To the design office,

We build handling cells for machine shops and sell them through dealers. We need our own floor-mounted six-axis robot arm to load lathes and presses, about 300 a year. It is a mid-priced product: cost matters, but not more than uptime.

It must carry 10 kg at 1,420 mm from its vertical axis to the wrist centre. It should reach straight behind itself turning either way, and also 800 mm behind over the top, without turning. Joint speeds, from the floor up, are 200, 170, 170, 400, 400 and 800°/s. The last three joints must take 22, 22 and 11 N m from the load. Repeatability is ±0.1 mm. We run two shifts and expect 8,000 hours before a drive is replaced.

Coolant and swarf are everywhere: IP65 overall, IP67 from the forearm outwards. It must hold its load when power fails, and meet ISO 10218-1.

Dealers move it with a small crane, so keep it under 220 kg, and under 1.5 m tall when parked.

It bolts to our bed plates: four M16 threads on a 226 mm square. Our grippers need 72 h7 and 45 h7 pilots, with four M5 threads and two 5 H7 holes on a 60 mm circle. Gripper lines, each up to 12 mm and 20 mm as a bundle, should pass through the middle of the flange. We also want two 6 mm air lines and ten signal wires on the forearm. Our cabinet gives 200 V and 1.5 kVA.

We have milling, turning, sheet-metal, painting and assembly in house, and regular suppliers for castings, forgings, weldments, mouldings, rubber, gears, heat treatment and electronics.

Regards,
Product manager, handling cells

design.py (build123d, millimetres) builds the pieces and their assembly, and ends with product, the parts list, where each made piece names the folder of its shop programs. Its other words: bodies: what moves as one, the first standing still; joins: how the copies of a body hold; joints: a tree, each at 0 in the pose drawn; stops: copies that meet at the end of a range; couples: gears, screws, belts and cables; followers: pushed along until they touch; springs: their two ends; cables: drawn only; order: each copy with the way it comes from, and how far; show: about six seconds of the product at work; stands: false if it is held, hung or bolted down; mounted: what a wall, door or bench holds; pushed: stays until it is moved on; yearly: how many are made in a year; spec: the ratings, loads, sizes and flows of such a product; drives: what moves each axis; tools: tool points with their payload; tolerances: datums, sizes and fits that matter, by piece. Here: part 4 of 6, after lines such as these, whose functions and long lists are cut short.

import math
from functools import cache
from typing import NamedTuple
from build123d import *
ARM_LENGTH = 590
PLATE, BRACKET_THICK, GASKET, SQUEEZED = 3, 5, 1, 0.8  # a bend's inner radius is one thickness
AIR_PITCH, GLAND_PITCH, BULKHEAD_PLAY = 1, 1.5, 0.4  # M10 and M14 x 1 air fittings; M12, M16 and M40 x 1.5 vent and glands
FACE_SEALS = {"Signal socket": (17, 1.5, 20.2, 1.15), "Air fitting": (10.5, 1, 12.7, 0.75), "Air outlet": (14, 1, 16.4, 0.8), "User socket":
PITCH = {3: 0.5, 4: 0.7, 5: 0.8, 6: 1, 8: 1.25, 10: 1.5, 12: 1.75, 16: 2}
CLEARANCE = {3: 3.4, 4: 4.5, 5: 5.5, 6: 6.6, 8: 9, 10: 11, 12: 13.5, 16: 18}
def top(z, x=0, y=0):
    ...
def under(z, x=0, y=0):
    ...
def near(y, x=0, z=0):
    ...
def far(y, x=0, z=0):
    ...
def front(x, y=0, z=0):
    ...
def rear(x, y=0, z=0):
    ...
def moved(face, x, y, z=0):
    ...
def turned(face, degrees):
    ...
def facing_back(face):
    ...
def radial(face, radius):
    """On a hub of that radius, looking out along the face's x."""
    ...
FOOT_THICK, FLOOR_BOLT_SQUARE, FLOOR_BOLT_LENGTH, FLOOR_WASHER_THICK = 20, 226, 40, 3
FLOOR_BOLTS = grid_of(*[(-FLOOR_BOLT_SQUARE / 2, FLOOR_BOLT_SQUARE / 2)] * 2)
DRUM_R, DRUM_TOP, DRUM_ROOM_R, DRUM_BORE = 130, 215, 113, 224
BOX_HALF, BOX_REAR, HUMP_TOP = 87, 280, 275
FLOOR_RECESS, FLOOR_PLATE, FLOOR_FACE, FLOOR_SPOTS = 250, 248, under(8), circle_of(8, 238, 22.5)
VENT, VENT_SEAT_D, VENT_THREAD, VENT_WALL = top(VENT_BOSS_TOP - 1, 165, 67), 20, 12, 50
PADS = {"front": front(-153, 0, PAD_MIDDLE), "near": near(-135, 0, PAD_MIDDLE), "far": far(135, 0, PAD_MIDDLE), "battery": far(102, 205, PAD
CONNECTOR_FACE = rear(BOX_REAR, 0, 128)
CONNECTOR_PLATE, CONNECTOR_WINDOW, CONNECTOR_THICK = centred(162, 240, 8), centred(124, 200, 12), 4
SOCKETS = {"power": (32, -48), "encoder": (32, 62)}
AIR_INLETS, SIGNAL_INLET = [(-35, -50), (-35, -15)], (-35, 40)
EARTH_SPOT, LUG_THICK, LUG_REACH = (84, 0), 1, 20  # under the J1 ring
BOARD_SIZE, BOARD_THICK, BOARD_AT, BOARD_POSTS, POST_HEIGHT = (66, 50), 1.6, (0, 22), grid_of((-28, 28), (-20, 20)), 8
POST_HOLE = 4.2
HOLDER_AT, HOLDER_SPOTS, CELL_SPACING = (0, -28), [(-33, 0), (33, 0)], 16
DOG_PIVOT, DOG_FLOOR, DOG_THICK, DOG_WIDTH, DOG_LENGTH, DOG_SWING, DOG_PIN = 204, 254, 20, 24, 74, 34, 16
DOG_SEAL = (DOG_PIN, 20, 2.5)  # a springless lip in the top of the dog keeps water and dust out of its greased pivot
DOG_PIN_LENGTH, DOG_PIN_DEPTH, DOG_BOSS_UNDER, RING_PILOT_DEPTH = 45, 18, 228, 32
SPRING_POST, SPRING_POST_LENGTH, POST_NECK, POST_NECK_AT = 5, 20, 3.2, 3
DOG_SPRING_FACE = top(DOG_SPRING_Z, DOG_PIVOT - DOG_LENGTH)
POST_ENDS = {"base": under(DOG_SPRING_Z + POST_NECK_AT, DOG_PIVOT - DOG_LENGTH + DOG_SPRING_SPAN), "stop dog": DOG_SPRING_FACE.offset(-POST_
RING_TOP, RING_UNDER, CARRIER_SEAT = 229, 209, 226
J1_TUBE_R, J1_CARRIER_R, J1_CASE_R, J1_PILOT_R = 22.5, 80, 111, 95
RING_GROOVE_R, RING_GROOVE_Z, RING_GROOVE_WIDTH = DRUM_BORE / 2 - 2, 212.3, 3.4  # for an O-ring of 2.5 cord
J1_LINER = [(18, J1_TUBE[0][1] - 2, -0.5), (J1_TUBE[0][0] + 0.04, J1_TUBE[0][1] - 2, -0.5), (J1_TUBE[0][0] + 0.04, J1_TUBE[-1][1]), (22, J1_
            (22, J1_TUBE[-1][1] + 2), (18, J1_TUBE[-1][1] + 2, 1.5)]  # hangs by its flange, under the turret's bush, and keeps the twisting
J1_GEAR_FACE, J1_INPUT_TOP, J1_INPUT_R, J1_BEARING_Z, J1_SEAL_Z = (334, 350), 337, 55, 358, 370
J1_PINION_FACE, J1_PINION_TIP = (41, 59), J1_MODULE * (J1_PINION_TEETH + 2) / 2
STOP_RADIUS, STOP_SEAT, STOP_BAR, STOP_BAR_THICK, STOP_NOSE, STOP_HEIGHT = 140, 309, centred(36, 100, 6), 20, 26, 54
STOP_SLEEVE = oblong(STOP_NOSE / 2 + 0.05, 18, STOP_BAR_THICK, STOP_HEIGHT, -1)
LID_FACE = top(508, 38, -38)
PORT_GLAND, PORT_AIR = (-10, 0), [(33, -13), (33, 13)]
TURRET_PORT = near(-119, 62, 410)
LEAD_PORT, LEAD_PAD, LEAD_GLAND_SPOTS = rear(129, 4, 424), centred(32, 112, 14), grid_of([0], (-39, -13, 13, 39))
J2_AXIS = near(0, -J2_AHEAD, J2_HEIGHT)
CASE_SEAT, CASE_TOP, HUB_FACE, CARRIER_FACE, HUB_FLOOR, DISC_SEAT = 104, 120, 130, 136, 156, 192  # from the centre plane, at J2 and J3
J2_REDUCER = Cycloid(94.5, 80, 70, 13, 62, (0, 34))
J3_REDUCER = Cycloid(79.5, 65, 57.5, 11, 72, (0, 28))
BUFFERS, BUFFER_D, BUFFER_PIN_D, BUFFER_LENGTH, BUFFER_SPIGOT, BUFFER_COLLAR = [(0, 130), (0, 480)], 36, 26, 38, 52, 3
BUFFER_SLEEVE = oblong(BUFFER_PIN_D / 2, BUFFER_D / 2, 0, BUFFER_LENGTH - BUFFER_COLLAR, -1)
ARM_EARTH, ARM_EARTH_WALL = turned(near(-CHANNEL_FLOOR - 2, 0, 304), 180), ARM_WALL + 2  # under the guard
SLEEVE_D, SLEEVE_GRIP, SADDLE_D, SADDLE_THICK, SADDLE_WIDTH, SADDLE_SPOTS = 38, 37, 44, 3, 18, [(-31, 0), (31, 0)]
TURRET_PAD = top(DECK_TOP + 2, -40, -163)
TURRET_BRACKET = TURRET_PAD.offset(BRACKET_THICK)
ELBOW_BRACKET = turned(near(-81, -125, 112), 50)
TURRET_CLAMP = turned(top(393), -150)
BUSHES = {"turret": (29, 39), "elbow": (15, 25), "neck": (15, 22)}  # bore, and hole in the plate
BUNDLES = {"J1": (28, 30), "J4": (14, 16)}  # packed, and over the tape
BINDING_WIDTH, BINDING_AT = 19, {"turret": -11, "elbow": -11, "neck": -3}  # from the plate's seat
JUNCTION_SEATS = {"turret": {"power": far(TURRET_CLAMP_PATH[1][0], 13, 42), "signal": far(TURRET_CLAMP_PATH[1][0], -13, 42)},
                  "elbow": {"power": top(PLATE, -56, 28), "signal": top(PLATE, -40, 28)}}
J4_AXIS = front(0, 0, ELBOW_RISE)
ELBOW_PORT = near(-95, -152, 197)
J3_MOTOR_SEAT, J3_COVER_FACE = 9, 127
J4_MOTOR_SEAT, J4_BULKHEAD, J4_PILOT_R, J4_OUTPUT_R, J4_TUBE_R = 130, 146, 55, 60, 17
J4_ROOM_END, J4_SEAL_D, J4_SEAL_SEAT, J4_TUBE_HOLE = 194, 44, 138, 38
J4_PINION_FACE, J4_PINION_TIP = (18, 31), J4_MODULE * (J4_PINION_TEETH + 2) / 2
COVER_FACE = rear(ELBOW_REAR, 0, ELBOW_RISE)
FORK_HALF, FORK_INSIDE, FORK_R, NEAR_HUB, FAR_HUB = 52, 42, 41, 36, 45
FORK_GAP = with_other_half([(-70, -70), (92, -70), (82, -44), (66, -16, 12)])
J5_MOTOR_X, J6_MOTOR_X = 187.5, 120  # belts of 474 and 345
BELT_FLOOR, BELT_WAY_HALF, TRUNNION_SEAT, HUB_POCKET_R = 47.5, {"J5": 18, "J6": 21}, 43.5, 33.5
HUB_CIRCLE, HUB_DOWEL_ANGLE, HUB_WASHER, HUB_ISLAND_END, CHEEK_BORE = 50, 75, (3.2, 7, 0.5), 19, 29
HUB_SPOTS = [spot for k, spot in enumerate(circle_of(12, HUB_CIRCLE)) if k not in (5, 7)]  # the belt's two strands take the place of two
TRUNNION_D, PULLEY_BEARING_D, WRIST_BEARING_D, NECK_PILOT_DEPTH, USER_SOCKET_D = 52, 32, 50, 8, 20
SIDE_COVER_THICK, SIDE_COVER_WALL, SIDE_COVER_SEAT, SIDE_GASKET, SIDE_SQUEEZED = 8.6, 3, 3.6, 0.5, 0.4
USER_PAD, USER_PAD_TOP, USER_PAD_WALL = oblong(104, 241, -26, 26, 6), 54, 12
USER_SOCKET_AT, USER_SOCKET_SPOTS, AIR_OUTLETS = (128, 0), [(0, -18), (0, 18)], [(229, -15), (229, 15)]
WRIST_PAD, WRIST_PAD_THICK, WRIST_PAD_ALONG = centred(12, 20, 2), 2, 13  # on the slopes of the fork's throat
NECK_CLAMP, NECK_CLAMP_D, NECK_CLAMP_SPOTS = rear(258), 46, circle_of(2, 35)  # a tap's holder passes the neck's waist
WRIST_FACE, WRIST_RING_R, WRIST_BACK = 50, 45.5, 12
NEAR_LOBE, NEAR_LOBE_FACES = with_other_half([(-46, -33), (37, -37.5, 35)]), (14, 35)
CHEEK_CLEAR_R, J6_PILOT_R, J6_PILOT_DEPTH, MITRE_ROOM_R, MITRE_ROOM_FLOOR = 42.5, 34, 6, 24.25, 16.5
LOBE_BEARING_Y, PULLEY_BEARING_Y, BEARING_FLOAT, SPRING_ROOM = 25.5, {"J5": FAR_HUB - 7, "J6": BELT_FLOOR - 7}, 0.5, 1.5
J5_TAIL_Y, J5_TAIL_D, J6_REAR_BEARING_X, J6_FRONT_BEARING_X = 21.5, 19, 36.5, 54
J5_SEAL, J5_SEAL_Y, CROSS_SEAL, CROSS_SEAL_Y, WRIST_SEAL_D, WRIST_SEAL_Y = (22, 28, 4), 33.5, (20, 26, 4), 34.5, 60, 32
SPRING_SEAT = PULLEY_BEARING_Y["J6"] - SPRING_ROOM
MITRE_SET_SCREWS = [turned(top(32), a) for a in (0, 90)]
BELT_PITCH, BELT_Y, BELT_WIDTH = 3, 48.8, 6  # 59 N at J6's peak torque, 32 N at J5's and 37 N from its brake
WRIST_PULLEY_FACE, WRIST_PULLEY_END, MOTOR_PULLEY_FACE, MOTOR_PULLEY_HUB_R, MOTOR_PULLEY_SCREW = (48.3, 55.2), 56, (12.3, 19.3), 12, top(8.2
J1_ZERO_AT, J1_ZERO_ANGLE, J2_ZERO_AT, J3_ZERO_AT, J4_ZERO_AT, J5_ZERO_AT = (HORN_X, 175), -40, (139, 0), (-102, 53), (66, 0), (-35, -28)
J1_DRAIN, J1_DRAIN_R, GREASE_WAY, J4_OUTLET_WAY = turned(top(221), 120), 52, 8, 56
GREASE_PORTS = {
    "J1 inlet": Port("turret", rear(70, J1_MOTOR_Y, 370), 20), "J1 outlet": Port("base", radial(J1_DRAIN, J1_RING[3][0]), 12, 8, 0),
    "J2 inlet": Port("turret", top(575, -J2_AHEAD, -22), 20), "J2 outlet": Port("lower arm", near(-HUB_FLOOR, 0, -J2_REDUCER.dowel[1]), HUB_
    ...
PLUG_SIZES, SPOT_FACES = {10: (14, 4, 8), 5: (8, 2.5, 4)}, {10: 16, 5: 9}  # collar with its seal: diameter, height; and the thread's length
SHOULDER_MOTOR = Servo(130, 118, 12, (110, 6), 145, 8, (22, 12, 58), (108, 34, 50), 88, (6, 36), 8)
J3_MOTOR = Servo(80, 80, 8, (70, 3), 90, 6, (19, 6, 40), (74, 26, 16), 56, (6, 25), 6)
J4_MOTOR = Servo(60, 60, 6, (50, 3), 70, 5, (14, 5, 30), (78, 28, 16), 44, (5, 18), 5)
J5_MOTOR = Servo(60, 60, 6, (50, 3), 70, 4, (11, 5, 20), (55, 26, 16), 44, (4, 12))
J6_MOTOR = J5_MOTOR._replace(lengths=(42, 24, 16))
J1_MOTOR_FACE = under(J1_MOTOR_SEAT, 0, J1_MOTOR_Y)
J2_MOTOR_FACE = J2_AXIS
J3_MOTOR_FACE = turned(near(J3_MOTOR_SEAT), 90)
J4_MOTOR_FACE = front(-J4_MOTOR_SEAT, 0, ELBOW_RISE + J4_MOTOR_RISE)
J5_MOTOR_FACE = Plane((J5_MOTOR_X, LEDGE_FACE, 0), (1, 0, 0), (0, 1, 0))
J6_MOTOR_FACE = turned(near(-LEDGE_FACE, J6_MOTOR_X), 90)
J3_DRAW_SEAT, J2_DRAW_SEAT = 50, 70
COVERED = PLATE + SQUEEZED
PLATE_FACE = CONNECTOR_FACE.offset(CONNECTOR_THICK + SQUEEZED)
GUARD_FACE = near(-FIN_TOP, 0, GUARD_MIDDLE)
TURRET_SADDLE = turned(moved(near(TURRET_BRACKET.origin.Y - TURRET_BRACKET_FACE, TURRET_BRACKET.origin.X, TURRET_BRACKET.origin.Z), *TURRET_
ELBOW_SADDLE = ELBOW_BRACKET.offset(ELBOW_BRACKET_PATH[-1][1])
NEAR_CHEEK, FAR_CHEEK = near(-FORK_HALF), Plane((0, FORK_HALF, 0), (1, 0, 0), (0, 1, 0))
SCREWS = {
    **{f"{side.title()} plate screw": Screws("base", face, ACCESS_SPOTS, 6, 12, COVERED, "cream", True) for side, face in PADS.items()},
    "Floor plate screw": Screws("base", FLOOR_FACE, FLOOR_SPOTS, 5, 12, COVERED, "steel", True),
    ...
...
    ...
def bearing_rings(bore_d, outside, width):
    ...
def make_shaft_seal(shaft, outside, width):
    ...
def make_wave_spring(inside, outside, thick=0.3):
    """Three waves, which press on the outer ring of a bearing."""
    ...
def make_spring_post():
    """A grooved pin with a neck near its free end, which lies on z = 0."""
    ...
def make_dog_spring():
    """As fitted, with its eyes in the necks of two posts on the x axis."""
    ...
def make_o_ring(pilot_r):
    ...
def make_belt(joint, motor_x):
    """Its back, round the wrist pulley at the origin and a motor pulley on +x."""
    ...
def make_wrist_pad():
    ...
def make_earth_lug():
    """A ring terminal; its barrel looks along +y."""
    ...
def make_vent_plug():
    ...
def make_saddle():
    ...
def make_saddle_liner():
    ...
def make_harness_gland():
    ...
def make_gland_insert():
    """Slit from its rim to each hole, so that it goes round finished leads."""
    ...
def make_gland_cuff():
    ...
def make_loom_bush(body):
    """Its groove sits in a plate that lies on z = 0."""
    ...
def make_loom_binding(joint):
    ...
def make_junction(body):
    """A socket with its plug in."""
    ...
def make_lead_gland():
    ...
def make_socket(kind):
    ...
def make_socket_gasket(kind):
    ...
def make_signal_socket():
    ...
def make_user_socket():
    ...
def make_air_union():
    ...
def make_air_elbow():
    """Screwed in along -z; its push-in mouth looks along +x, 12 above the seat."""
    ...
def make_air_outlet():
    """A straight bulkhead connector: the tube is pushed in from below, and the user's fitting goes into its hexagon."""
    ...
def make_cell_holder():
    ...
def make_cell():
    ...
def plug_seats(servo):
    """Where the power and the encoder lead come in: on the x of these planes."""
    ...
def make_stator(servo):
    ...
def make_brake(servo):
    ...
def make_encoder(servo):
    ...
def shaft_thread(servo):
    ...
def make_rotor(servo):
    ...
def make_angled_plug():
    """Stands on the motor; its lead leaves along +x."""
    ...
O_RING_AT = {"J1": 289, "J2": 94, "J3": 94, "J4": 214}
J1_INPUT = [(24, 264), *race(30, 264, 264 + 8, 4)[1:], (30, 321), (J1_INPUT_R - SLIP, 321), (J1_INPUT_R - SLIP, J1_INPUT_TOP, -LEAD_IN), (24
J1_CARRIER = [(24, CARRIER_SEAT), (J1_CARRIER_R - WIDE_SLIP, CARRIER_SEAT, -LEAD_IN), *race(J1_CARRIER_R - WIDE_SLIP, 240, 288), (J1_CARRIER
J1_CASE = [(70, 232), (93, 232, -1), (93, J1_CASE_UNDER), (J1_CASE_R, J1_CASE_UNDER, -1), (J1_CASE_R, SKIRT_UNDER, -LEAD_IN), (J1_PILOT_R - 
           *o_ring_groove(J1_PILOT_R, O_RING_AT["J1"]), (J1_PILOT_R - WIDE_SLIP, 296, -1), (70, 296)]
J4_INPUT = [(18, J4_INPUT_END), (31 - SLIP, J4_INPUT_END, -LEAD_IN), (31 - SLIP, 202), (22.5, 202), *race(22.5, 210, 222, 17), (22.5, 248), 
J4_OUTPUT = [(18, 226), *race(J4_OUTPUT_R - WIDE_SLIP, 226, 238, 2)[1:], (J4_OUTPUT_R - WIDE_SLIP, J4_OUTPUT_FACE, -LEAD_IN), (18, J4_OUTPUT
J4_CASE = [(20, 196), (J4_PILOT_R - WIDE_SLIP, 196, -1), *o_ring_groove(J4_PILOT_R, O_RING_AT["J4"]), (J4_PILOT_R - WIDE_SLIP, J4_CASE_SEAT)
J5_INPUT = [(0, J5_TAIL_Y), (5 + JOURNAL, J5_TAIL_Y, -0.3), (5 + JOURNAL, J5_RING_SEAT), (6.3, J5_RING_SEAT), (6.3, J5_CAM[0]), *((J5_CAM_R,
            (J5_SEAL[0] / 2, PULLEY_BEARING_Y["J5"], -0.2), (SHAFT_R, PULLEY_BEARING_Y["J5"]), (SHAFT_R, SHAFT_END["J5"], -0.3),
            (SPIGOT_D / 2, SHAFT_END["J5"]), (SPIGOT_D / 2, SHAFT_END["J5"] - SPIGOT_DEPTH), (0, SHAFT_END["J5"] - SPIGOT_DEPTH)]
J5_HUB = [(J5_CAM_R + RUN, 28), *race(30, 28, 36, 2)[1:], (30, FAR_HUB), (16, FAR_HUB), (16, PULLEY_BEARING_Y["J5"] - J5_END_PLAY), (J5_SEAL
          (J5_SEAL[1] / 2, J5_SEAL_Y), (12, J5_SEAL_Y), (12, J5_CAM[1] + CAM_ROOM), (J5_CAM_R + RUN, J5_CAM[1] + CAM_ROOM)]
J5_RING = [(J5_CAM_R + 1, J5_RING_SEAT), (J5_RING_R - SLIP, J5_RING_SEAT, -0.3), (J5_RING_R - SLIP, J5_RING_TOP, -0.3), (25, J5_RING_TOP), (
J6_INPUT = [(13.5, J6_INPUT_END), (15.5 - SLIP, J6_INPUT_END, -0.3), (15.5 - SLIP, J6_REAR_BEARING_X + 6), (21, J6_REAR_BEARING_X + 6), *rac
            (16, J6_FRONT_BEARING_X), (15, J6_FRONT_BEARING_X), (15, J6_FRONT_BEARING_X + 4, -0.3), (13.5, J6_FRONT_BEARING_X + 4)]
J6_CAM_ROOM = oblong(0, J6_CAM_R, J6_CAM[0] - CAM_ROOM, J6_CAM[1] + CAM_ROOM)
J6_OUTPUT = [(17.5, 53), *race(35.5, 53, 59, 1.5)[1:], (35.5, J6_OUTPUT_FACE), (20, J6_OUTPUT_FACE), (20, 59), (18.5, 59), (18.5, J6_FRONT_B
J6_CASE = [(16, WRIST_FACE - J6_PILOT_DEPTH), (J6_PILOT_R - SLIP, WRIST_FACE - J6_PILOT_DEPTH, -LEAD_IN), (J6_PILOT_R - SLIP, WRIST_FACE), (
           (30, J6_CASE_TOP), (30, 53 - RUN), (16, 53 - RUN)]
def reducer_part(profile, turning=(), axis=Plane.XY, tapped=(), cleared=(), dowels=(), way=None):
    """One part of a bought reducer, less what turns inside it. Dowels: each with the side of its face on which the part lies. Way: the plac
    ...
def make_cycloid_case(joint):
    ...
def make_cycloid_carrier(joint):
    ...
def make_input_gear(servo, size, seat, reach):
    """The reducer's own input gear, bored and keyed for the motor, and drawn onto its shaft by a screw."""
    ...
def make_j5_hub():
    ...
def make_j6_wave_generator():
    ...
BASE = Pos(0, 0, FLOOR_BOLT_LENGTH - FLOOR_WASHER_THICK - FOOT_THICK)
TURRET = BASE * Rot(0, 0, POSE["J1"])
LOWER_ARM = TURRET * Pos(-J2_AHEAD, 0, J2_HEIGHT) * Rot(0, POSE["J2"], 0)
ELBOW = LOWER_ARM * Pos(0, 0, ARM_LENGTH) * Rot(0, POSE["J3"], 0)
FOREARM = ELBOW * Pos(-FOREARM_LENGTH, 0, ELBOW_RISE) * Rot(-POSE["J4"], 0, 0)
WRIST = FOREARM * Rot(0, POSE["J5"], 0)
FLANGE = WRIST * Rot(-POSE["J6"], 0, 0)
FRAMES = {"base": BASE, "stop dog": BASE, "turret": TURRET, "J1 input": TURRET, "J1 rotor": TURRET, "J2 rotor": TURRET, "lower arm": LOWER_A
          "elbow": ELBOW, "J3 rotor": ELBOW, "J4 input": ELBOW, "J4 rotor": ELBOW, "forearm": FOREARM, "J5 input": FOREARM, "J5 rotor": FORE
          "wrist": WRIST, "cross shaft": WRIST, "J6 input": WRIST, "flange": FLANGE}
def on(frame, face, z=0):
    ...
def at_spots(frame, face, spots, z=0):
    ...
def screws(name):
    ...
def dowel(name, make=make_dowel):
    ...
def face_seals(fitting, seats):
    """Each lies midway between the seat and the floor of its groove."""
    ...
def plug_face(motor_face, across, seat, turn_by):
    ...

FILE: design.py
def plugs(size):
    plug = make_screw_plug(size) if size in PLUG_SIZES else make_set_screw(size, size)
    return [on(FRAMES[port.body], port.face, -port.sunk) * plug for port in GREASE_PORTS.values() if port.size == size]


def throat_slope(up):
    """Where the J6 case comes down on the fork, 2 degrees past the range of J5."""
    outer, inner = (Vector(x, 0, -up * z) for x, z, *_ in FORK_GAP[2:4])
    along = (outer - inner).normalized()
    return Plane(inner + along * WRIST_PAD_ALONG, along, Vector(-up * along.Z, 0, up * along.X))


GASKET_SINK = (SQUEEZED - GASKET) / 2
SHOULDER_MOTORS = [on(TURRET, J1_MOTOR_FACE), on(TURRET, J2_MOTOR_FACE)]
POWER_PLUGS = {j: plug_face(face, SHOULDER_MOTOR.body, plug_seats(SHOULDER_MOTOR)[0], a) for j, face, a in (("J1", J1_MOTOR_FACE, 90), ("J2", J2_MOTOR_FACE, 90))}
ENCODER_PLUGS = {j: plug_face(face, SHOULDER_MOTOR.encoder, plug_seats(SHOULDER_MOTOR)[1], a) for j, face, a in (("J1", J1_MOTOR_FACE, 180), ("J2", J2_MOTOR_FACE, 180))}
PORTS = {"turret": TURRET_PORT.offset(COVERED), "elbow": ELBOW_PORT.offset(COVERED)}
AIR_ELBOWS = {body: [turned(moved(face, *spot), a) for spot, a in zip(PORT_AIR, (-130, 130))] for body, face in PORTS.items()}
GUARD_SADDLE = facing_back(GUARD_FACE)
SADDLES = [on(TURRET, TURRET_SADDLE), on(LOWER_ARM, GUARD_SADDLE), on(ELBOW, ELBOW_SADDLE)]
BOARD_FACE = SCREWS["Board screw"].face
HOLDER_FACE = SCREWS["Holder screw"].face
AIR_SEATS = at_spots(BASE, PLATE_FACE, AIR_INLETS) + [place for body, face in PORTS.items() for place in at_spots(FRAMES[body], face, PORT_AIR)]
AIR_NUTS = at_spots(BASE, PLATE_FACE, AIR_INLETS, -CONNECTOR_THICK - 4) + [place for body, face in PORTS.items() for place in at_spots(FRAMES[body], face, PORT_AIR, -PLATE - 4)]
FAR_SIDE = Plane((0, 0, 0), (1, 0, 0), (0, 1, 0))
J3_HUB = near(0, 0, ARM_LENGTH)
MOTOR_SET_SCREW = radial(MOTOR_PULLEY_SCREW, key_height(J5_MOTOR) - 0.3 + 5)  # it bears on the key
WRIST_MOTORS = [on(FOREARM, J5_MOTOR_FACE), on(FOREARM, J6_MOTOR_FACE)]
CLAMPS = {"turret": TURRET_CLAMP, "elbow": COVER_FACE}
JUNCTIONS = {body: {kind: Plane(CLAMPS[body].location * seat.location) for kind, seat in seats.items()} for body, seats in JUNCTION_SEATS.items()}
GLANDS = {body: moved(face, *PORT_GLAND) for body, face in PORTS.items()}
INSERTS = {"turret": turned(GLANDS["turret"], -20), "elbow": turned(facing_back(GLANDS["elbow"]), -170)}  # they look the way that the leads run
EARTH_FACES = {"base": under(RING_UNDER, *EARTH_SPOT), "turret": SCREWS["Turret earth screw"].face, "lower arm": ARM_EARTH}

if __name__ == "__main__":
    bearing_6811, bearing_6804, bearing_6708 = bearing_rings(55, 72, 9), bearing_rings(20, 32, 7), bearing_rings(40, 50, 6)
    bearing_6800, bearing_6706 = bearing_rings(10, J5_TAIL_D, 5), bearing_rings(30, 37, 4)
    small_bearings = [on(FOREARM, FAR_SIDE, PULLEY_BEARING_Y["J5"]), on(FOREARM, near(0), PULLEY_BEARING_Y["J6"]), on(FOREARM, near(0), LOBE_BEARING_Y)]
    access_plate, access_gasket, port_plate, port_gasket, side_gasket = make_access_plate(), make_access_gasket(), make_port_plate(), make_port_gasket(), make_side_gasket()
    motor_plate, saddle, angled_plug = make_motor_plate(), make_saddle(), make_angled_plug()
    assembly = Compound(children=[
        BASE * make_base(),  # Base-1
        *[place * make_washer(17, 30, FLOOR_WASHER_THICK) for place in at_spots(BASE, top(FOOT_THICK), FLOOR_BOLTS)],  # Floor washer
        *[place * make_screw(16, FLOOR_BOLT_LENGTH) for place in at_spots(BASE, top(FOOT_THICK + FLOOR_WASHER_THICK), FLOOR_BOLTS)],  # Floor bolt
        on(BASE, FLOOR_FACE, GASKET_SINK) * make_floor_gasket(),  # Floor gasket-1
        on(BASE, FLOOR_FACE, SQUEEZED) * make_floor_plate(),  # Floor plate-1
        *[on(BASE, face, GASKET_SINK) * access_gasket for face in PADS.values()],  # Access gasket
        *[on(BASE, PADS[side], SQUEEZED) * access_plate for side in ("front", "far")],  # Access plate
        on(BASE, PADS["near"], SQUEEZED) * make_loom_plate(),  # Loom plate-1
        on(BASE, PADS["near"], SQUEEZED) * make_loom_bracket(),  # Loom bracket-1
        on(BASE, PADS["battery"], SQUEEZED) * make_battery_plate(),  # Battery plate-1
        *[place * make_washer(3, POST_HOLE, POST_HEIGHT) for place in at_spots(BASE, PADS["battery"], POST_SPOTS, COVERED - POST_HEIGHT)],  # Board post
        on(BASE, BOARD_FACE) * make_battery_board(),  # Battery board-1
        on(BASE, HOLDER_FACE) * make_cell_holder(),  # Cell holder-1
        *[on(BASE, HOLDER_FACE) * rear(-25.15, y, 9).location * make_cell() for y in (-CELL_SPACING / 2, CELL_SPACING / 2)],  # Encoder cell
        on(BASE, CONNECTOR_FACE, GASKET_SINK) * make_connector_gasket(),  # Connector gasket-1
        on(BASE, CONNECTOR_FACE, SQUEEZED) * make_connector_plate(),  # Connector plate-1
        on(BASE, moved(PLATE_FACE, *SOCKETS["power"])) * make_socket("power"),  # Power socket-1
        on(BASE, moved(PLATE_FACE, *SOCKETS["encoder"])) * make_socket("encoder"),  # Encoder socket-1
        on(BASE, moved(PLATE_FACE, *SIGNAL_INLET)) * make_signal_socket(),  # Signal socket-1
        on(BASE, moved(PLATE_FACE, *SOCKETS["power"]), GASKET_SINK) * make_socket_gasket("power"),  # Power socket gasket-1
        on(BASE, moved(PLATE_FACE, *SOCKETS["encoder"]), GASKET_SINK) * make_socket_gasket("encoder"),  # Encoder socket gasket-1
        *face_seals("Signal socket", at_spots(BASE, PLATE_FACE, [SIGNAL_INLET])),  # Signal socket O-ring
        *face_seals("Air fitting", AIR_SEATS),  # Air fitting O-ring
        *[place * make_air_union() for place in at_spots(BASE, PLATE_FACE, AIR_INLETS)],  # Air inlet
        on(BASE, moved(PLATE_FACE, *SIGNAL_INLET), -CONNECTOR_THICK - 4) * make_nut(16, 19, 4),  # Signal socket nut-1
        *[place * make_nut(10, 13, 4) for place in AIR_NUTS],  # Air nut
        on(BASE, top(DOG_FLOOR - DOG_PIN_DEPTH, DOG_PIVOT)) * make_dowel(DOG_PIN, DOG_PIN_LENGTH),  # Dog pin-1
        on(BASE, top(DOG_FLOOR, DOG_PIVOT)) * make_stop_dog(),  # Stop dog-1
        on(BASE, under(DOG_FLOOR + DOG_THICK, DOG_PIVOT)) * make_shaft_seal(*DOG_SEAL),  # Dog seal-1
        *[on(BASE, face) * make_spring_post() for face in POST_ENDS.values()],  # Spring post
        on(BASE, DOG_SPRING_FACE) * make_dog_spring(),  # Dog spring-1
        on(BASE, top(HUMP_TOP, DOG_PIVOT)) * make_dog_cap(),  # Dog cap-1
        on(BASE, VENT) * make_vent_plug(),  # Vent plug-1
        BASE * make_j1_ring(),  # J1 ring-1
        on(BASE, top(RING_GROOVE_Z)) * make_o_ring(DRUM_BORE / 2),  # Base O-ring-1
        *[on(FRAMES[body], face) * make_earth_lug() for body, face in EARTH_FACES.items()],  # Earth lug
        BASE * make_j1_tube(),  # J1 cable tube-1
        BASE * turned_part(J1_LINER),  # J1 tube liner-1
        BASE * reducer_part(J1_CARRIER, [J1_INPUT], tapped=["J1 carrier screw"], dowels=[("J1 carrier dowel", 1)], way=(tuple(radial(J1_DRAIN, J1_DRAIN_R).origin)[:2], GREASE_WAY)),  # J1 reducer carrier-1
        TURRET * reducer_part(J1_CASE, [J1_CARRIER], cleared=["J1 case screw"]),  # J1 reducer case-1
        TURRET * reducer_part(J1_INPUT, tapped=["J1 gear screw"]),  # J1 reducer input-1
        on(TURRET, top(O_RING_AT["J1"])) * make_o_ring(J1_PILOT_R),  # J1 O-ring-1
        TURRET * make_j1_centre_gear(),  # J1 centre gear-1
        on(TURRET, top(J1_BEARING_Z)) * bearing_6811[0],  # Centre gear bearing inner ring-1
        on(TURRET, top(J1_BEARING_Z)) * bearing_6811[1],  # Centre gear bearing outer ring-1
        on(TURRET, top(J1_SEAL_Z)) * make_shaft_seal(45, 58, 7),  # J1 tube seal-1
        TURRET * make_turret(),  # Turret-1
        on(TURRET, under(STOP_SEAT, -STOP_RADIUS)) * make_stop_block(),  # Stop block-1
        on(TURRET, under(STOP_SEAT, -STOP_RADIUS)) * turned_part(STOP_SLEEVE),  # Stop sleeve-1
        on(TURRET, TURRET_CLAMP) * make_turret_clamp_plate(),  # Turret clamp plate-1
        on(TURRET, TURRET_CLAMP) * make_loom_bush("turret"),  # Turret bush-1
        on(TURRET, TURRET_CLAMP, BINDING_AT["turret"]) * make_loom_binding("J1"),  # Turret binding-1
        on(TURRET, JUNCTIONS["turret"]["power"]) * make_junction("turret"),  # Turret power connector-1
        on(TURRET, JUNCTIONS["turret"]["signal"]) * make_junction("turret"),  # Turret signal connector-1
        *[place * make_stator(SHOULDER_MOTOR) for place in SHOULDER_MOTORS],  # Shoulder motor stator
        *[place * make_rotor(SHOULDER_MOTOR) for place in SHOULDER_MOTORS],  # Shoulder motor rotor
        *[place * make_brake(SHOULDER_MOTOR) for place in SHOULDER_MOTORS],  # Shoulder motor brake
        *[place * make_encoder(SHOULDER_MOTOR) for place in SHOULDER_MOTORS],  # Shoulder motor encoder
        *[on(TURRET, face) * angled_plug for face in (*POWER_PLUGS.values(), *ENCODER_PLUGS.values())],  # Shoulder motor plug
        *[place * make_key(SHOULDER_MOTOR) for place in SHOULDER_MOTORS],  # Shoulder motor key
        SHOULDER_MOTORS[0] * make_j1_pinion(),  # J1 pinion-1
        on(TURRET, J1_MOTOR_FACE, J1_PINION_FACE[1]) * make_washer(9, 28, 3),  # J1 pinion washer-1
        on(TURRET, J2_AXIS) * make_cycloid_case("J2"),  # J2 reducer case-1
        on(LOWER_ARM, near(0)) * make_cycloid_carrier("J2"),  # J2 reducer carrier-1
        SHOULDER_MOTORS[1] * make_input_gear(SHOULDER_MOTOR, J2_REDUCER, J2_DRAW_SEAT, 128),  # J2 reducer input gear-1
        on(TURRET, J2_AXIS, O_RING_AT["J2"]) * make_o_ring(J2_REDUCER.pilot_r),  # J2 O-ring-1
        on(TURRET, LID_FACE, GASKET_SINK) * make_lid_gasket(),  # Lid gasket-1
        on(TURRET, LID_FACE, SQUEEZED) * make_turret_lid(),  # Turret lid-1
        *[place * make_lead_gland() for place in at_spots(TURRET, LEAD_PORT, LEAD_GLAND_SPOTS)],  # Lead gland
        *[on(FRAMES[body], face, GASKET_SINK - COVERED) * port_gasket for body, face in PORTS.items()],  # Port gasket
        *[on(FRAMES[body], face, -PLATE) * port_plate for body, face in PORTS.items()],  # Port plate
        *[on(FRAMES[body], face) * make_harness_gland() for body, face in GLANDS.items()],  # Harness gland
        *[on(FRAMES[body], face) * make_gland_insert() for body, face in INSERTS.items()],  # Gland insert
        *[on(FRAMES[body], face) * make_gland_cuff() for body, face in GLANDS.items()],  # Gland cuff
        *[on(FRAMES[body], face, -PLATE - 5) * make_nut(40, 46, 5) for body, face in GLANDS.items()],  # Gland nut
        *[on(FRAMES[body], face) * make_air_elbow() for body, faces in AIR_ELBOWS.items() for face in faces],  # Air elbow
        on(TURRET, TURRET_PAD) * make_harness_shelf(),  # Harness shelf-1
        on(TURRET, TURRET_BRACKET) * make_turret_bracket(),  # Turret bracket-1
        *[place * saddle for place in SADDLES],  # Harness saddle
        *[place * make_saddle_liner() for place in SADDLES],  # Saddle liner
        *plugs(10),  # Grease plug
        *plugs(8),  # Drain plug
        *plugs(5),  # Wrist grease plug
        LOWER_ARM * make_lower_arm(),  # Lower arm-1
        on(LOWER_ARM, near(-DISC_SEAT)) * make_hub_disc("J2"),  # J2 disc-1
        on(LOWER_ARM, J3_HUB, DISC_SEAT) * make_hub_disc("J3"),  # J3 disc-1
        *[place * make_buffer_pin() for place in at_spots(LOWER_ARM, far(-HUB_FACE), BUFFERS)],  # Buffer pin
        *[place * turned_part(BUFFER_SLEEVE) for place in at_spots(LOWER_ARM, far(-HUB_FACE), BUFFERS)],  # Buffer
        on(LOWER_ARM, GUARD_FACE) * make_guard(),  # Harness guard-1
        *[place * make_nut(5, 8, 4.7) for place in at_spots(LOWER_ARM, GUARD_SADDLE, SADDLE_SPOTS[::-1], SADDLE_THICK)],  # Saddle nut
        ELBOW * make_elbow(),  # Elbow housing-1
        on(ELBOW, near(0)) * make_cycloid_case("J3"),  # J3 reducer case-1
        on(LOWER_ARM, J3_HUB) * make_cycloid_carrier("J3"),  # J3 reducer carrier-1
        on(ELBOW, J3_MOTOR_FACE) * make_input_gear(J3_MOTOR, J3_REDUCER, J3_DRAW_SEAT, 135),  # J3 reducer input gear-1
        on(ELBOW, near(0), O_RING_AT["J3"]) * make_o_ring(J3_REDUCER.pilot_r),  # J3 O-ring-1
        on(ELBOW, J3_MOTOR_FACE) * make_stator(J3_MOTOR),  # J3 motor stator-1
        on(ELBOW, J3_MOTOR_FACE) * make_rotor(J3_MOTOR),  # J3 motor rotor-1
        on(ELBOW, J3_MOTOR_FACE) * make_brake(J3_MOTOR),  # J3 motor brake-1
        on(ELBOW, J3_MOTOR_FACE) * make_encoder(J3_MOTOR),  # J3 motor encoder-1
        on(ELBOW, J3_MOTOR_FACE) * make_key(J3_MOTOR),  # J3 motor key-1
        on(ELBOW, near(J3_COVER_FACE + GASKET_SINK + GASKET)) * make_j3_gasket(),  # J3 cover gasket-1
        on(ELBOW, near(J3_COVER_FACE + COVERED)) * make_j3_cover(),  # J3 motor cover-1
        on(ELBOW, J4_MOTOR_FACE) * make_stator(J4_MOTOR),  # J4 motor stator-1
        on(ELBOW, J4_MOTOR_FACE) * make_rotor(J4_MOTOR),  # J4 motor rotor-1
        on(ELBOW, J4_MOTOR_FACE) * make_brake(J4_MOTOR),  # J4 motor brake-1
        on(ELBOW, J4_MOTOR_FACE) * make_encoder(J4_MOTOR),  # J4 motor encoder-1
        on(ELBOW, J4_MOTOR_FACE) * make_key(J4_MOTOR),  # J4 motor key-1
        on(ELBOW, J4_MOTOR_FACE) * make_j4_pinion(),  # J4 pinion-1
        on(ELBOW, J4_MOTOR_FACE, J4_PINION_FACE[1]) * make_washer(5.5, 18, 2),  # J4 pinion washer-1
        on(ELBOW, J4_AXIS) * make_j4_gear(),  # J4 gear-1
        on(ELBOW, J4_AXIS) * reducer_part(J4_CASE, [J4_OUTPUT, J4_INPUT], J4_AXIS, cleared=["J4 case screw"], way=(J4_ZERO_AT, CLEARANCE[6])),  # J4 reducer case-1
        on(ELBOW, J4_AXIS) * reducer_part(J4_INPUT, axis=J4_AXIS, tapped=["J4 gear screw"]),  # J4 wave generator-1
        on(FOREARM, FOREARM_J4) * reducer_part(J4_OUTPUT, [J4_INPUT], FOREARM_J4, ["J4 output screw"]),  # J4 reducer output-1
        on(ELBOW, J4_AXIS, O_RING_AT["J4"]) * make_o_ring(J4_PILOT_R),  # J4 O-ring-1
        on(ELBOW, J4_AXIS, J4_SEAL_SEAT) * make_shaft_seal(2 * J4_TUBE_R, J4_SEAL_D, 7),  # J4 tube seal-1
        on(ELBOW, COVER_FACE) * make_elbow_clamp_plate(),  # Elbow clamp plate-1
        on(ELBOW, COVER_FACE) * make_loom_bush("elbow"),  # Elbow bush-1

        on(ELBOW, COVER_FACE, BINDING_AT["elbow"]) * make_loom_binding("J4"),  # Loom binding-1
        on(ELBOW, JUNCTIONS["elbow"]["power"]) * make_junction("elbow"),  # Wrist power connector-1
        on(ELBOW, JUNCTIONS["elbow"]["signal"]) * make_junction("elbow"),  # Wrist signal connector-1
        on(ELBOW, COVER_FACE, GASKET_SINK) * make_elbow_gasket(),  # Elbow gasket-1
        on(ELBOW, COVER_FACE, SQUEEZED) * make_elbow_cover(),  # Elbow cover-1
        on(ELBOW, ELBOW_BRACKET) * make_elbow_bracket(),  # Elbow bracket-1
        on(FOREARM, FOREARM_J4) * make_j4_ring(),  # J4 ring-1
        on(FOREARM, FOREARM_J4) * make_j4_tube(),  # J4 cable tube-1
        FOREARM * make_forearm(),  # Forearm-1
        *[on(FOREARM, face, (SIDE_SQUEEZED - SIDE_GASKET) / 2) * side_gasket for face in (NEAR_CHEEK, FAR_CHEEK)],  # Side gasket
        *[on(FOREARM, face, (SIDE_SQUEEZED - SIDE_GASKET) / 2) * make_slot_gasket() for face in (NEAR_CHEEK, FAR_CHEEK)],  # Slot gasket
        *[on(FOREARM, throat_slope(up)) * make_wrist_pad() for up in (-1, 1)],  # Wrist pad
        on(FOREARM, NECK_CLAMP) * make_neck_clamp_plate(),  # Neck clamp plate-1
        on(FOREARM, NECK_CLAMP) * make_loom_bush("neck"),  # Neck bush-1
        on(FOREARM, NECK_CLAMP, BINDING_AT["neck"]) * make_loom_binding("J4"),  # Loom binding-2
        on(FOREARM, NEAR_CHEEK, SIDE_SQUEEZED) * make_near_cover(),  # Near cover-1
        on(FOREARM, FAR_CHEEK, SIDE_SQUEEZED) * make_far_cover(),  # Far cover-1
        on(FOREARM, top(USER_PAD_TOP, *USER_SOCKET_AT)) * make_user_socket(),  # User socket-1
        *face_seals("User socket", at_spots(FOREARM, top(USER_PAD_TOP), [USER_SOCKET_AT])),  # User socket O-ring
        *[place * make_air_outlet() for place in at_spots(FOREARM, top(USER_PAD_TOP), AIR_OUTLETS)],  # Air outlet
        *face_seals("Air outlet", at_spots(FOREARM, top(USER_PAD_TOP), AIR_OUTLETS)),  # Air outlet O-ring
        *[on(FOREARM, SCREWS[f"{j} plate screw"].face) * motor_plate for j in ("J5", "J6")],  # Motor plate
        on(FOREARM, J5_MOTOR_FACE) * make_stator(J5_MOTOR),  # J5 motor stator-1
        on(FOREARM, J5_MOTOR_FACE) * make_rotor(J5_MOTOR),  # J5 motor rotor-1
        on(FOREARM, J5_MOTOR_FACE) * make_brake(J5_MOTOR),  # J5 motor brake-1
        on(FOREARM, J5_MOTOR_FACE) * make_encoder(J5_MOTOR),  # J5 motor encoder-1
        on(FOREARM, J6_MOTOR_FACE) * make_stator(J6_MOTOR),  # J6 motor stator-1
        on(FOREARM, J6_MOTOR_FACE) * make_rotor(J6_MOTOR),  # J6 motor rotor-1
        on(FOREARM, J6_MOTOR_FACE) * make_brake(J6_MOTOR),  # J6 motor brake-1
        on(FOREARM, J6_MOTOR_FACE) * make_encoder(J6_MOTOR),  # J6 motor encoder-1
        *[place * make_key(J5_MOTOR) for place in WRIST_MOTORS],  # Wrist motor key
        WRIST_MOTORS[0] * make_motor_pulley("J5"),  # J5 motor pulley-1
        WRIST_MOTORS[1] * make_motor_pulley("J6"),  # J6 motor pulley-1
        *[place * MOTOR_SET_SCREW.location * make_set_screw(4, 5) for place in WRIST_MOTORS],  # Pulley set screw, thread lock
        on(FOREARM, FAR_SIDE, BELT_Y) * make_belt("J5", J5_MOTOR_X),  # J5 belt-1
        on(FOREARM, near(0), BELT_Y) * make_belt("J6", J6_MOTOR_X),  # J6 belt-1
        on(FOREARM, far(0)) * make_wrist_pulley("J5"),  # J5 wrist pulley-1
        on(WRIST, near(0)) * make_wrist_pulley("J6"),  # J6 wrist pulley-1
        *[place * bearing_6804[0] for place in small_bearings],  # Pulley bearing inner ring
        *[place * bearing_6804[1] for place in small_bearings],  # Pulley bearing outer ring
        on(FOREARM, near(0)) * make_trunnion(),  # Trunnion-1
        on(FOREARM, near(-TRUNNION_SEAT)) * make_trunnion_shim(),  # Trunnion shim-1
        on(FOREARM, near(0), SPRING_SEAT) * make_wave_spring(28.6, 31.6),  # Cross shaft wave spring-1
        on(FOREARM, far(J5_SEAL_Y)) * make_shaft_seal(*J5_SEAL),  # J5 input seal-1
        on(FOREARM, near(-CROSS_SEAL_Y)) * make_shaft_seal(*CROSS_SEAL),  # Cross shaft seal-1
        on(WRIST, far(-NEAR_LOBE_FACES[1])) * make_shaft_seal(TRUNNION_D, WRIST_SEAL_D, NEAR_LOBE_FACES[1] - WRIST_SEAL_Y),  # Trunnion seal-1
        on(FOREARM, far(J5_TAIL_Y)) * bearing_6800[0],  # J5 tail bearing inner ring-1
        on(WRIST, far(J5_TAIL_Y)) * bearing_6800[1],  # J5 tail bearing outer ring-1
        *[on(WRIST, face) * bearing_6708[0] for face in (near(-LOBE_BEARING_Y), front(-J6_REAR_BEARING_X))],  # Wrist bearing inner ring
        *[on(WRIST, face) * bearing_6708[1] for face in (near(-LOBE_BEARING_Y), front(-J6_REAR_BEARING_X))],  # Wrist bearing outer ring
        on(WRIST, rear(J6_PILOT_DEPTH - WRIST_FACE)) * make_j6_bearing_shim(),  # J6 bearing shim-1
        on(WRIST, front(-J6_FRONT_BEARING_X)) * bearing_6706[0],  # J6 front bearing inner ring-1
        on(FLANGE, front(-J6_FRONT_BEARING_X)) * bearing_6706[1],  # J6 front bearing outer ring-1
        on(FOREARM, far(0)) * make_j5_hub(),  # J5 reducer hub-1
        on(FOREARM, far(0)) * reducer_part(J5_INPUT, axis=far(0), tapped=["J5 pulley screw"]),  # J5 wave generator-1
        on(WRIST, far(0)) * reducer_part(J5_RING, [J5_HUB], far(0), cleared=["J5 ring screw"]),  # J5 reducer ring-1
        WRIST * make_wrist_body(),  # Wrist body-1
        on(WRIST, rear(-WRIST_BACK)) * make_wrist_cap(),  # Wrist cap-1
        on(WRIST, near(0)) * make_j6_mitre_shaft(),  # J6 mitre shaft-1
        on(WRIST, front(0)) * make_j6_mitre_gear(),  # J6 mitre gear-1
        *[on(WRIST, front(0)) * radial(face, 19).location * make_set_screw(3, 4) for face in MITRE_SET_SCREWS],  # Mitre set screw, thread lock
        on(WRIST, front(0)) * reducer_part(J6_CASE, [J6_OUTPUT, J6_INPUT, J6_CAM_ROOM], front(0), cleared=["J6 case screw"]),  # J6 reducer case-1
        on(WRIST, front(0)) * make_j6_wave_generator(),  # J6 wave generator-1
        on(FLANGE, front(0)) * reducer_part(J6_OUTPUT, [J6_INPUT], front(0), ["Flange screw"]),  # J6 reducer output-1
        on(WRIST, front(0), 13.5) * make_shaft_seal(26, 31, 3),  # Wrist tube seal-1
        on(FLANGE, front(0)) * make_wrist_tube(),  # Wrist tube-1
        on(FLANGE, front(0)) * make_tool_flange(),  # Tool flange-1
        dowel("J1 ring dowel"),  # J1 ring dowel-1
        dowel("J1 carrier dowel"),  # J1 carrier dowel-1
        dowel("Stop dowel"),  # Stop dowel-1
        dowel("J2 dowel"),  # J2 dowel-1
        dowel("J3 dowel"),  # J3 dowel-1
        dowel("Neck dowel"),  # Neck dowel-1
        dowel("Upper hub dowel", make_pull_dowel),  # Upper hub dowel-1
        dowel("Lower hub dowel", make_pull_dowel),  # Lower hub dowel-1
        *screws("Front plate screw"),  # Front plate screw, thread lock
        *screws("Near plate screw"),  # Near plate screw, thread lock
        *screws("Far plate screw"),  # Far plate screw, thread lock
        *screws("Battery plate screw"),  # Battery plate screw, thread lock
        *screws("Floor plate screw"),  # Floor plate screw, thread lock
        *screws("Connector plate screw"),  # Connector plate screw, thread lock
        *screws("Power socket screw"),  # Power socket screw, thread lock
        *screws("Encoder socket screw"),  # Encoder socket screw, thread lock
        *screws("Loom bracket screw"),  # Loom bracket screw, thread lock
        *screws("Earth screw"),  # Earth screw, thread lock
        *screws("Board screw"),  # Board screw, thread lock
        *screws("Holder screw"),  # Holder screw, thread lock
        *screws("Dog cap screw"),  # Dog cap screw, thread lock
        *screws("J1 ring screw"),  # J1 ring screw
        *screws("J1 carrier screw"),  # J1 carrier screw
        *screws("J1 tube screw"),  # J1 tube screw
        *screws("J1 gear screw"),  # J1 gear screw, thread lock
        *screws("J1 case screw"),  # J1 case screw
        *screws("Stop block screw"),  # Stop block screw
        *screws("J1 motor screw"),  # J1 motor screw
        *screws("J1 pinion screw"),  # J1 pinion screw, thread lock
        *screws("J2 motor screw"),  # J2 motor screw
        *screws("J2 draw screw"),  # J2 draw screw, thread lock
        *screws("J2 case screw"),  # J2 case screw
        *screws("Lid screw"),  # Lid screw, thread lock
        *screws("Turret port screw"),  # Turret port screw, thread lock
        *screws("Turret bracket screw"),  # Turret bracket screw
        *screws("Turret saddle screw"),  # Turret saddle screw, thread lock
        *screws("Turret earth screw"),  # Turret earth screw, thread lock
        *screws("Turret clamp screw"),  # Turret clamp screw, thread lock
        *screws("Arm earth screw"),  # Arm earth screw, thread lock
        *screws("J2 carrier screw"),  # J2 carrier screw
        *screws("J3 carrier screw"),  # J3 carrier screw
        *screws("J2 disc screw"),  # J2 disc screw, thread lock
        *screws("J3 disc screw"),  # J3 disc screw, thread lock
        *screws("Guard screw"),  # Guard screw, thread lock
        *screws("Guard saddle screw"),  # Guard saddle screw
        *screws("J3 case screw"),  # J3 case screw
        *screws("J3 motor screw"),  # J3 motor screw
        *screws("J3 draw screw"),  # J3 draw screw, thread lock
        *screws("J3 cover screw"),  # J3 cover screw, thread lock
        *screws("J4 motor screw"),  # J4 motor screw
        *screws("J4 pinion screw"),  # J4 pinion screw, thread lock
        *screws("J4 gear screw"),  # J4 gear screw, thread lock
        *screws("J4 case screw"),  # J4 case screw
        *screws("Elbow cover screw"),  # Elbow cover screw
        *screws("Elbow clamp screw"),  # Elbow clamp screw, thread lock
        *screws("Elbow port screw"),  # Elbow port screw, thread lock
        *screws("Elbow bracket screw"),  # Elbow bracket screw, thread lock
        *screws("Elbow saddle screw"),  # Elbow saddle screw, thread lock
        *screws("J4 output screw"),  # J4 output screw
        *screws("J4 tube screw"),  # J4 tube screw, thread lock
        *screws("Neck screw"),  # Neck screw
        *screws("Neck clamp screw"),  # Neck clamp screw, thread lock
        *[place * make_washer(*HUB_WASHER) for place in at_spots(FOREARM, far(FORK_HALF), HUB_SPOTS)],  # J5 hub washer
        *screws("J5 hub screw"),  # J5 hub screw
        *screws("Trunnion screw"),  # Trunnion screw
        *screws("J5 motor screw"),  # J5 motor screw
        *screws("J6 motor screw"),  # J6 motor screw
        *screws("J5 plate screw"),  # J5 plate screw, thread lock
        *screws("J6 plate screw"),  # J6 plate screw, thread lock
        *screws("Near cover screw"),  # Near cover screw
        *screws("Far cover screw"),  # Far cover screw
        *screws("User socket screw"),  # User socket screw, thread lock
        *screws("J5 pulley screw"),  # J5 pulley screw, thread lock
        *screws("J6 pulley screw"),  # J6 pulley screw, thread lock
        *screws("J5 ring screw"),  # J5 ring screw
        *screws("Wrist cap screw"),  # Wrist cap screw, thread lock
        *screws("J6 case screw"),  # J6 case screw
        *screws("Flange screw"),  # Flange screw, thread lock
    ])


# ================================================================ product
FINISH = {"cream": "#e4e2d0 paint", "black": "blackened steel", "steel": "zinc steel"}
CREAM, BLACK_PAINT = FINISH["cream"], "#1e1e23 paint"


def point(frame, p):
    return [round(v, 3) for v in (frame * Pos(*p)).position]


def way(frame, v):
    return [round(b - a, 6) for a, b in zip(frame.position, (frame * Pos(*v)).position)]


def with_lock(name):
    """Set screws, screws that spin, and those that clamp no more than their diameter come with a patch of thread lock."""
    s = SCREWS.get(name)
    locked = name.endswith("set screw") or s and (s.grip <= s.size or s.body.endswith(("rotor", "input", "shaft", "flange")))
    return f"{name}, thread lock" if locked else name


def every(name, count=None):
    return [f"{with_lock(name)}-{k + 1}" for k in range(count or len(SCREWS[name].spots))]


def one(*names):
    return [name if name[-1].isdigit() and name[-2] == "-" else f"{name}-1" for name in names]


def made(name, material, finish):
    return {name: {"folder": name.lower().replace(" ", "_"), "material": material, "finish": finish}}


def bought(name, finish, grams=None, material="steel", threads=None):
    return {"bought": name, "finish": finish, "material": material, **({"grams": grams} if grams else {}), **({"threads": threads} if threads else {})}


def thread(d, pitch, start, end, male=False):
    return {"male": male, "d": d, "pitch": pitch, "from": list(start), "to": list(end)}


def threads_of(s, axis=Plane.XY):
    face = seen_from(axis, s).face
    return [thread(s.size, PITCH[s.size], face.from_local_coords((*spot, 0)), face.from_local_coords((*spot, -s.thread))) for spot in s.spots]


def motor(name, servo, label, grams):
    ends = threads_of(shaft_thread(servo)) if servo.end_screw else None
    return {f"{name} stator": bought(label, "#141416 paint", round(0.6 * grams)), f"{name} rotor": bought(label, "steel", round(0.2 * grams), threads=ends),
            f"{name} brake": bought(label, "#141416 paint", round(0.16 * grams)), f"{name} encoder": bought(label, "#141416 paint", round(0.04 * grams))}


def servo_label(watts, torque, frame, brake):
    return f"AC servo motor {watts} W, {torque} N m, 200 V, {frame} mm flange, with 24 V brake {brake} N m and absolute encoder"


J1_UNIT = "hollow cycloidal reducer size 50C, ratio 32.54, 490 N m, with angular-contact main bearings"
J2_UNIT = "cycloidal reducer size 100N, ratio 141, 1000 N m, with angular-contact main bearings"
J3_UNIT = "cycloidal reducer size 42N, ratio 141, 412 N m, with angular-contact main bearings"
J4_UNIT = "hollow strain wave reducer size 32, ratio 50, with crossed roller bearing"
J5_UNIT = "flat strain wave reducer size 17, ratio 100, 80 x 18.5, with crossed roller bearing, its wave generator with journals and its hub with a dowel hole and slot to order"
J6_UNIT = "flat hollow strain wave reducer size 20, ratio 30, 90 x 19, with crossed roller bearing, its wave generator bored 27 to order"
HARNESS_GLAND, SADDLE = "conduit gland M40 with a slit nine-hole sealing insert and a cuff for the sleeve, IP67", "two-hole saddle clamp 44 with rubber liner"
POWER_SOCKET = "heavy-duty connector size 16B, 40 poles and earth, 16 A, 500 V, keyed, in a bulkhead housing IP65 with its flange gasket"
ENCODER_SOCKET = "heavy-duty connector size 10B, 42 poles, signal, keyed, in a bulkhead housing IP65 with its flange gasket"
SHOULDER_LABEL = servo_label(2000, 6.4, 130, 9)
SHEET, TEMPERED, CASE_STEEL, CAST_ALLOY, BAR_ALLOY, NBR = "mild steel S235", "alloy steel 42CrMo4", "case-hardening steel 16MnCr5", "aluminium A356", "aluminium 6061-T6", "rubber NBR"
MADE = [
    (["Base"], "cast iron", CREAM), (["Turret", "Lower arm"], "ductile iron", CREAM),
    (["Elbow housing", "Elbow cover", "Forearm", "Near cover", "Far cover", "Wrist body"], CAST_ALLOY, CREAM),
    (["Access plate", "Loom plate", "Battery plate", "Connector plate", "Turret lid", "Port plate", "J3 motor cover", "Harness guard"], SHEET, CREAM),
    (["J2 disc", "J3 disc"], SHEET, "#2b2a31 paint"), (["Turret bracket", "Harness shelf", "Elbow bracket", "Dog cap"], SHEET, BLACK_PAINT),
    (["Loom bracket", "Motor plate", "Floor plate", "Turret clamp plate", "Elbow clamp plate", "Neck clamp plate"], SHEET, "zinc steel"), (["Wrist cap"], SHEET, CREAM), (["Trunnion shim", "J6 bearing shim"], "stainless steel 304", "steel"),
    (["Access gasket", "Connector gasket", "Lid gasket", "Port gasket", "J3 cover gasket", "Elbow gasket", "Side gasket", "Floor gasket", "Slot gasket"], NBR, "#cfcdbb rubber"),
    (["J1 ring"], "steel C45", CREAM), (["Stop block"], TEMPERED, "blackened steel"),
    (["Stop dog", "Tool flange", "J1 cable tube", "J4 cable tube", "Wrist tube", "Trunnion", "Buffer pin"], "steel C45", "blackened steel"),
    (["J1 centre gear", "J1 pinion", "J4 gear", "J4 pinion"], TEMPERED, "steel"), (["J6 mitre shaft", "J6 mitre gear"], CASE_STEEL, "steel"),
    (["J4 ring"], BAR_ALLOY, CREAM), (["J5 wrist pulley", "J6 wrist pulley", "J5 motor pulley", "J6 motor pulley"], BAR_ALLOY, "aluminium"), (["Battery board"], "FR4", "green plastic"),
]
PIECES = {
    **{name: entry for names, material, finish in MADE for piece in names for name, entry in made(piece, material, finish).items()},
    **motor("Shoulder motor", SHOULDER_MOTOR, SHOULDER_LABEL, 9200),
    **motor("J3 motor", J3_MOTOR, servo_label(750, 2.39, 80, 2.6), 3100),
    **motor("J4 motor", J4_MOTOR, servo_label(400, 1.27, 60, 1.4), 1700),
    **motor("J5 motor", J5_MOTOR, servo_label(200, 0.64, 60, 0.64), 1300),
    **motor("J6 motor", J6_MOTOR, servo_label(150, 0.48, 60, 0.6), 1050),
    "Shoulder motor plug": bought(SHOULDER_LABEL, "#141416 paint", 50),
    "J1 reducer carrier": bought(J1_UNIT, "steel", 7400, threads=threads_of(SCREWS["J1 carrier screw"])),
    "J1 reducer case": bought(J1_UNIT, CREAM, 5600),
    "J1 reducer input": bought(J1_UNIT, "steel", 1600, threads=threads_of(SCREWS["J1 gear screw"])),
    "J2 reducer carrier": bought(J2_UNIT, "steel", 9800, threads=threads_of(SCREWS["J2 carrier screw"], near(0))),
    "J2 reducer case": bought(J2_UNIT, CREAM, 3500),
    "J2 reducer input gear": bought(J2_UNIT, "steel", 600),
    "J3 reducer carrier": bought(J3_UNIT, "steel", 4100, threads=threads_of(SCREWS["J3 carrier screw"], J3_HUB)),
    "J3 reducer case": bought(J3_UNIT, CREAM, 1900),
    "J3 reducer input gear": bought(J3_UNIT, "steel", 300),
    "J4 reducer case": bought(J4_UNIT, CREAM, 2000),
    "J4 reducer output": bought(J4_UNIT, "blackened steel", 1700, threads=threads_of(SCREWS["J4 output screw"], FOREARM_J4)),
    "J4 wave generator": bought(J4_UNIT, "steel", 800, threads=threads_of(SCREWS["J4 gear screw"], J4_AXIS)),
    "J5 reducer ring": bought(J5_UNIT, CREAM, 200),
    "J5 reducer hub": bought(J5_UNIT, "steel", 220, threads=threads_of(SCREWS["J5 hub screw"], far(0))),
    "J5 wave generator": bought(J5_UNIT, "steel", 60, threads=threads_of(SCREWS["J5 pulley screw"], far(0))),
    "J6 reducer case": bought(J6_UNIT, "blackened steel", 420),
    "J6 reducer output": bought(J6_UNIT, "blackened steel", 240, threads=threads_of(SCREWS["Flange screw"], front(0))),
    "J6 wave generator": bought(J6_UNIT, "steel", 110),
    **{f"Centre gear bearing {ring} ring": bought("ball bearing 6811, 55 x 72 x 9", "steel", 42) for ring in ("inner", "outer")},
    **{f"Wrist bearing {ring} ring": bought("open ball bearing 6708, 40 x 50 x 6", "steel", grams) for ring, grams in (("inner", 8), ("outer", 15))},
    **{f"J6 front bearing {ring} ring": bought("open ball bearing 6706, 30 x 37 x 4", "steel", grams) for ring, grams in (("inner", 3), ("outer", 5))},
    **{f"Pulley bearing {ring} ring": bought("ball bearing 6804 C3, 20 x 32 x 7", "steel", grams) for ring, grams in (("inner", 7), ("outer", 11))},
    **{f"J5 tail bearing {ring} ring": {"bought": "BEARING 6800"} for ring in ("inner", "outer")},
    "Cross shaft wave spring": {**bought("wave spring for a bearing of 32, 0.3 thick, free height 2.6", "steel", material="spring steel"), "flexible": True},
    **{f"{j} O-ring": {"bought": f"ORING {2 * (r - 2):g}x2.5"} for j, r in (("Base", DRUM_BORE / 2), ("J1", J1_PILOT_R), ("J2", J2_REDUCER.pilot_r), ("J3", J3_REDUCER.pilot_r), ("J4", J4_PILOT_R))},
    **{f"{name} tube seal": bought(f"radial shaft seal {size}, NBR", "black rubber", grams, NBR) for name, size, grams in (("J1", "45 x 58 x 7", 14), ("J4", "34 x 44 x 7", 8), ("Wrist", "26 x 31 x 3", 1))},
    **{name: bought("radial shaft seal {} x {} x {}, FKM".format(*size), "black rubber", 2, "rubber FKM") for name, size in (("J5 input seal", J5_SEAL), ("Cross shaft seal", CROSS_SEAL))},
    "Dog seal": bought("radial shaft seal {} x {} x {}, springless, NBR".format(*DOG_SEAL), "black rubber", 1, NBR),
    "Trunnion seal": bought("radial shaft seal 52 x 60 x 3, NBR", "black rubber", 3, NBR),
    **{f"{name} motor key": bought(f"parallel key DIN 6885 A {s.key[0]} x {s.key[0]} x {s.key[1]}", "steel") for name, s in (("Shoulder", SHOULDER_MOTOR), ("J3", J3_MOTOR), ("J4", J4_MOTOR), ("Wrist", J5_MOTOR))},
    "J5 belt": bought("toothed belt 3GT, 3 mm pitch, 474 long, 6 wide", "black rubber", 7, "rubber CR"),
    "J6 belt": bought("toothed belt 3GT, 3 mm pitch, 345 long, 6 wide", "black rubber", 5, "rubber CR"),
    "J1 pinion washer": bought("washer DIN 440 M8", "zinc steel"),
    "J4 pinion washer": bought("washer DIN 440 M5", "zinc steel"),
    "J5 hub washer": {"bought": "ISO7089 M3", "finish": FINISH["black"]},
    "Floor washer": {"bought": "ISO7089 M16", "finish": FINISH["black"]},
    "Floor bolt": {"bought": f"ISO4762 M16x{FLOOR_BOLT_LENGTH}", "finish": FINISH["black"]},
    "Dog pin": {"bought": f"ISO2338 {DOG_PIN}x{DOG_PIN_LENGTH}"},
    "Spring post": bought(f"grooved pin with neck DIN 1469 {SPRING_POST} x {SPRING_POST_LENGTH}", "blackened steel"),
    "Dog spring": {**bought("tension spring with two eyes, wire 1, 8 outside, 23 coils, free length 36, 1.1 N/mm", "steel", 3, "stainless spring steel 301"), "flexible": True},
    "Board post": {"bought": f"STANDOFF M3x{POST_HEIGHT}"},
    "Saddle nut": {"bought": "ISO4032 M5"},
    "Grease plug": bought("screw plug with collar DIN 908 M10 x 1, with a captive seal", CREAM, threads=[thread(10, 1, (0, 0, 0), (0, 0, -PLUG_SIZES[10][2]), True)]),
    "Wrist grease plug": bought("screw plug with collar M5, with a captive seal", CREAM, threads=[thread(5, PITCH[5], (0, 0, 0), (0, 0, -PLUG_SIZES[5][2]), True)]),
    "Drain plug": {"bought": "ISO4026 M8x8", "finish": CREAM},
    "Vent plug": bought("membrane vent plug M12 x 1.5, IP67", "black plastic", 3, "PA6", [thread(VENT_THREAD, GLAND_PITCH, (0, 0, 0), (0, 0, -8), True)]),
    with_lock("Pulley set screw"): {"bought": "ISO4026 M4x5"},
    with_lock("Mitre set screw"): {"bought": "ISO4026 M3x4"},
    "Lead gland": {"bought": "GLAND M16", "finish": "black plastic"},
    "Harness gland": bought(HARNESS_GLAND, "#a9a8b8 plastic", 45, "PA6", [thread(40, 1.5, (0, 0, 0), (0, 0, -10), True)]),
    "Gland insert": bought(HARNESS_GLAND, "black rubber", 12, NBR),
    "Gland cuff": bought(HARNESS_GLAND, "#a9a8b8 rubber", 6, NBR),
    "Gland nut": bought("lock nut M40 x 1.5", "#a9a8b8 plastic", 6, "PA6", [thread(40, 1.5, (0, 0, 5), (0, 0, 0))]),
    "Harness saddle": bought(SADDLE, "zinc steel"),
    "Saddle liner": bought(SADDLE, "black rubber", 15, "rubber EPDM"),
    "Buffer": bought("urethane tube 36 x 26, 90 Shore A, cut to 35", "#3a3a36 rubber", 20, "polyurethane"),
    "Stop sleeve": bought("urethane tube 36 x 26, 90 Shore A, cut to 34", "#1e1e23 rubber", 19, "polyurethane"),
    "J1 tube liner": bought("PTFE tube 39 x 36, 187 long, one end flanged to 44", "white plastic", 71, "PTFE"),
    **{f"{body.capitalize()} bush": bought(f"split rubber grommet {round(inside)} for a hole of {hole}", "black rubber", grams, "rubber EPDM") for (body, (inside, hole)), grams in zip(BUSHES.items(), (9, 5, 5))},
    **{name: bought(f"self-fusing silicone tape {BINDING_WIDTH} wide, wound to {BUNDLES[joint][1]} across", "black rubber", grams, "silicone") for name, joint, grams in (("Turret binding", "J1", 2), ("Loom binding", "J4", 1))},
    **{f"{name} connector": bought(f"snap-in panel connector with its plug, {poles}, keyed, latching", "black plastic", grams, "PA6") for name, poles, grams in (
        ("Turret power", "24 poles, 15 A, 250 V", 20), ("Turret signal", "36 poles, signal", 20), ("Wrist power", "12 poles, 5 A, 250 V", 10), ("Wrist signal", "24 poles, signal", 10))},
    "Wrist pad": bought("self-adhesive urethane pad 20 x 12 x 2", "#3a3a36 rubber", 1, "polyurethane"),
    "Earth lug": bought("ring terminal M5 for 2.5 mm2", "nickel", 2, "brass"),
    "Power socket": bought(POWER_SOCKET, "#8d9094 paint", 270, "aluminium"),
    "Encoder socket": bought(ENCODER_SOCKET, "#8d9094 paint", 210, "aluminium"),
    "Power socket gasket": bought(POWER_SOCKET, "black rubber", 2, NBR),
    "Encoder socket gasket": bought(ENCODER_SOCKET, "black rubber", 2, NBR),
    **{f"{fitting} O-ring": {"bought": f"ORING {inside:g}x{cord:g}"} for fitting, (inside, cord, *_) in FACE_SEALS.items()},
    "Signal socket": bought("circular connector M16, 10 poles, keyed, IP67, grooved for an O-ring seal", "nickel", 25, "brass", [thread(16, 1.5, (0, 0, 0), (0, 0, -12), True)]),
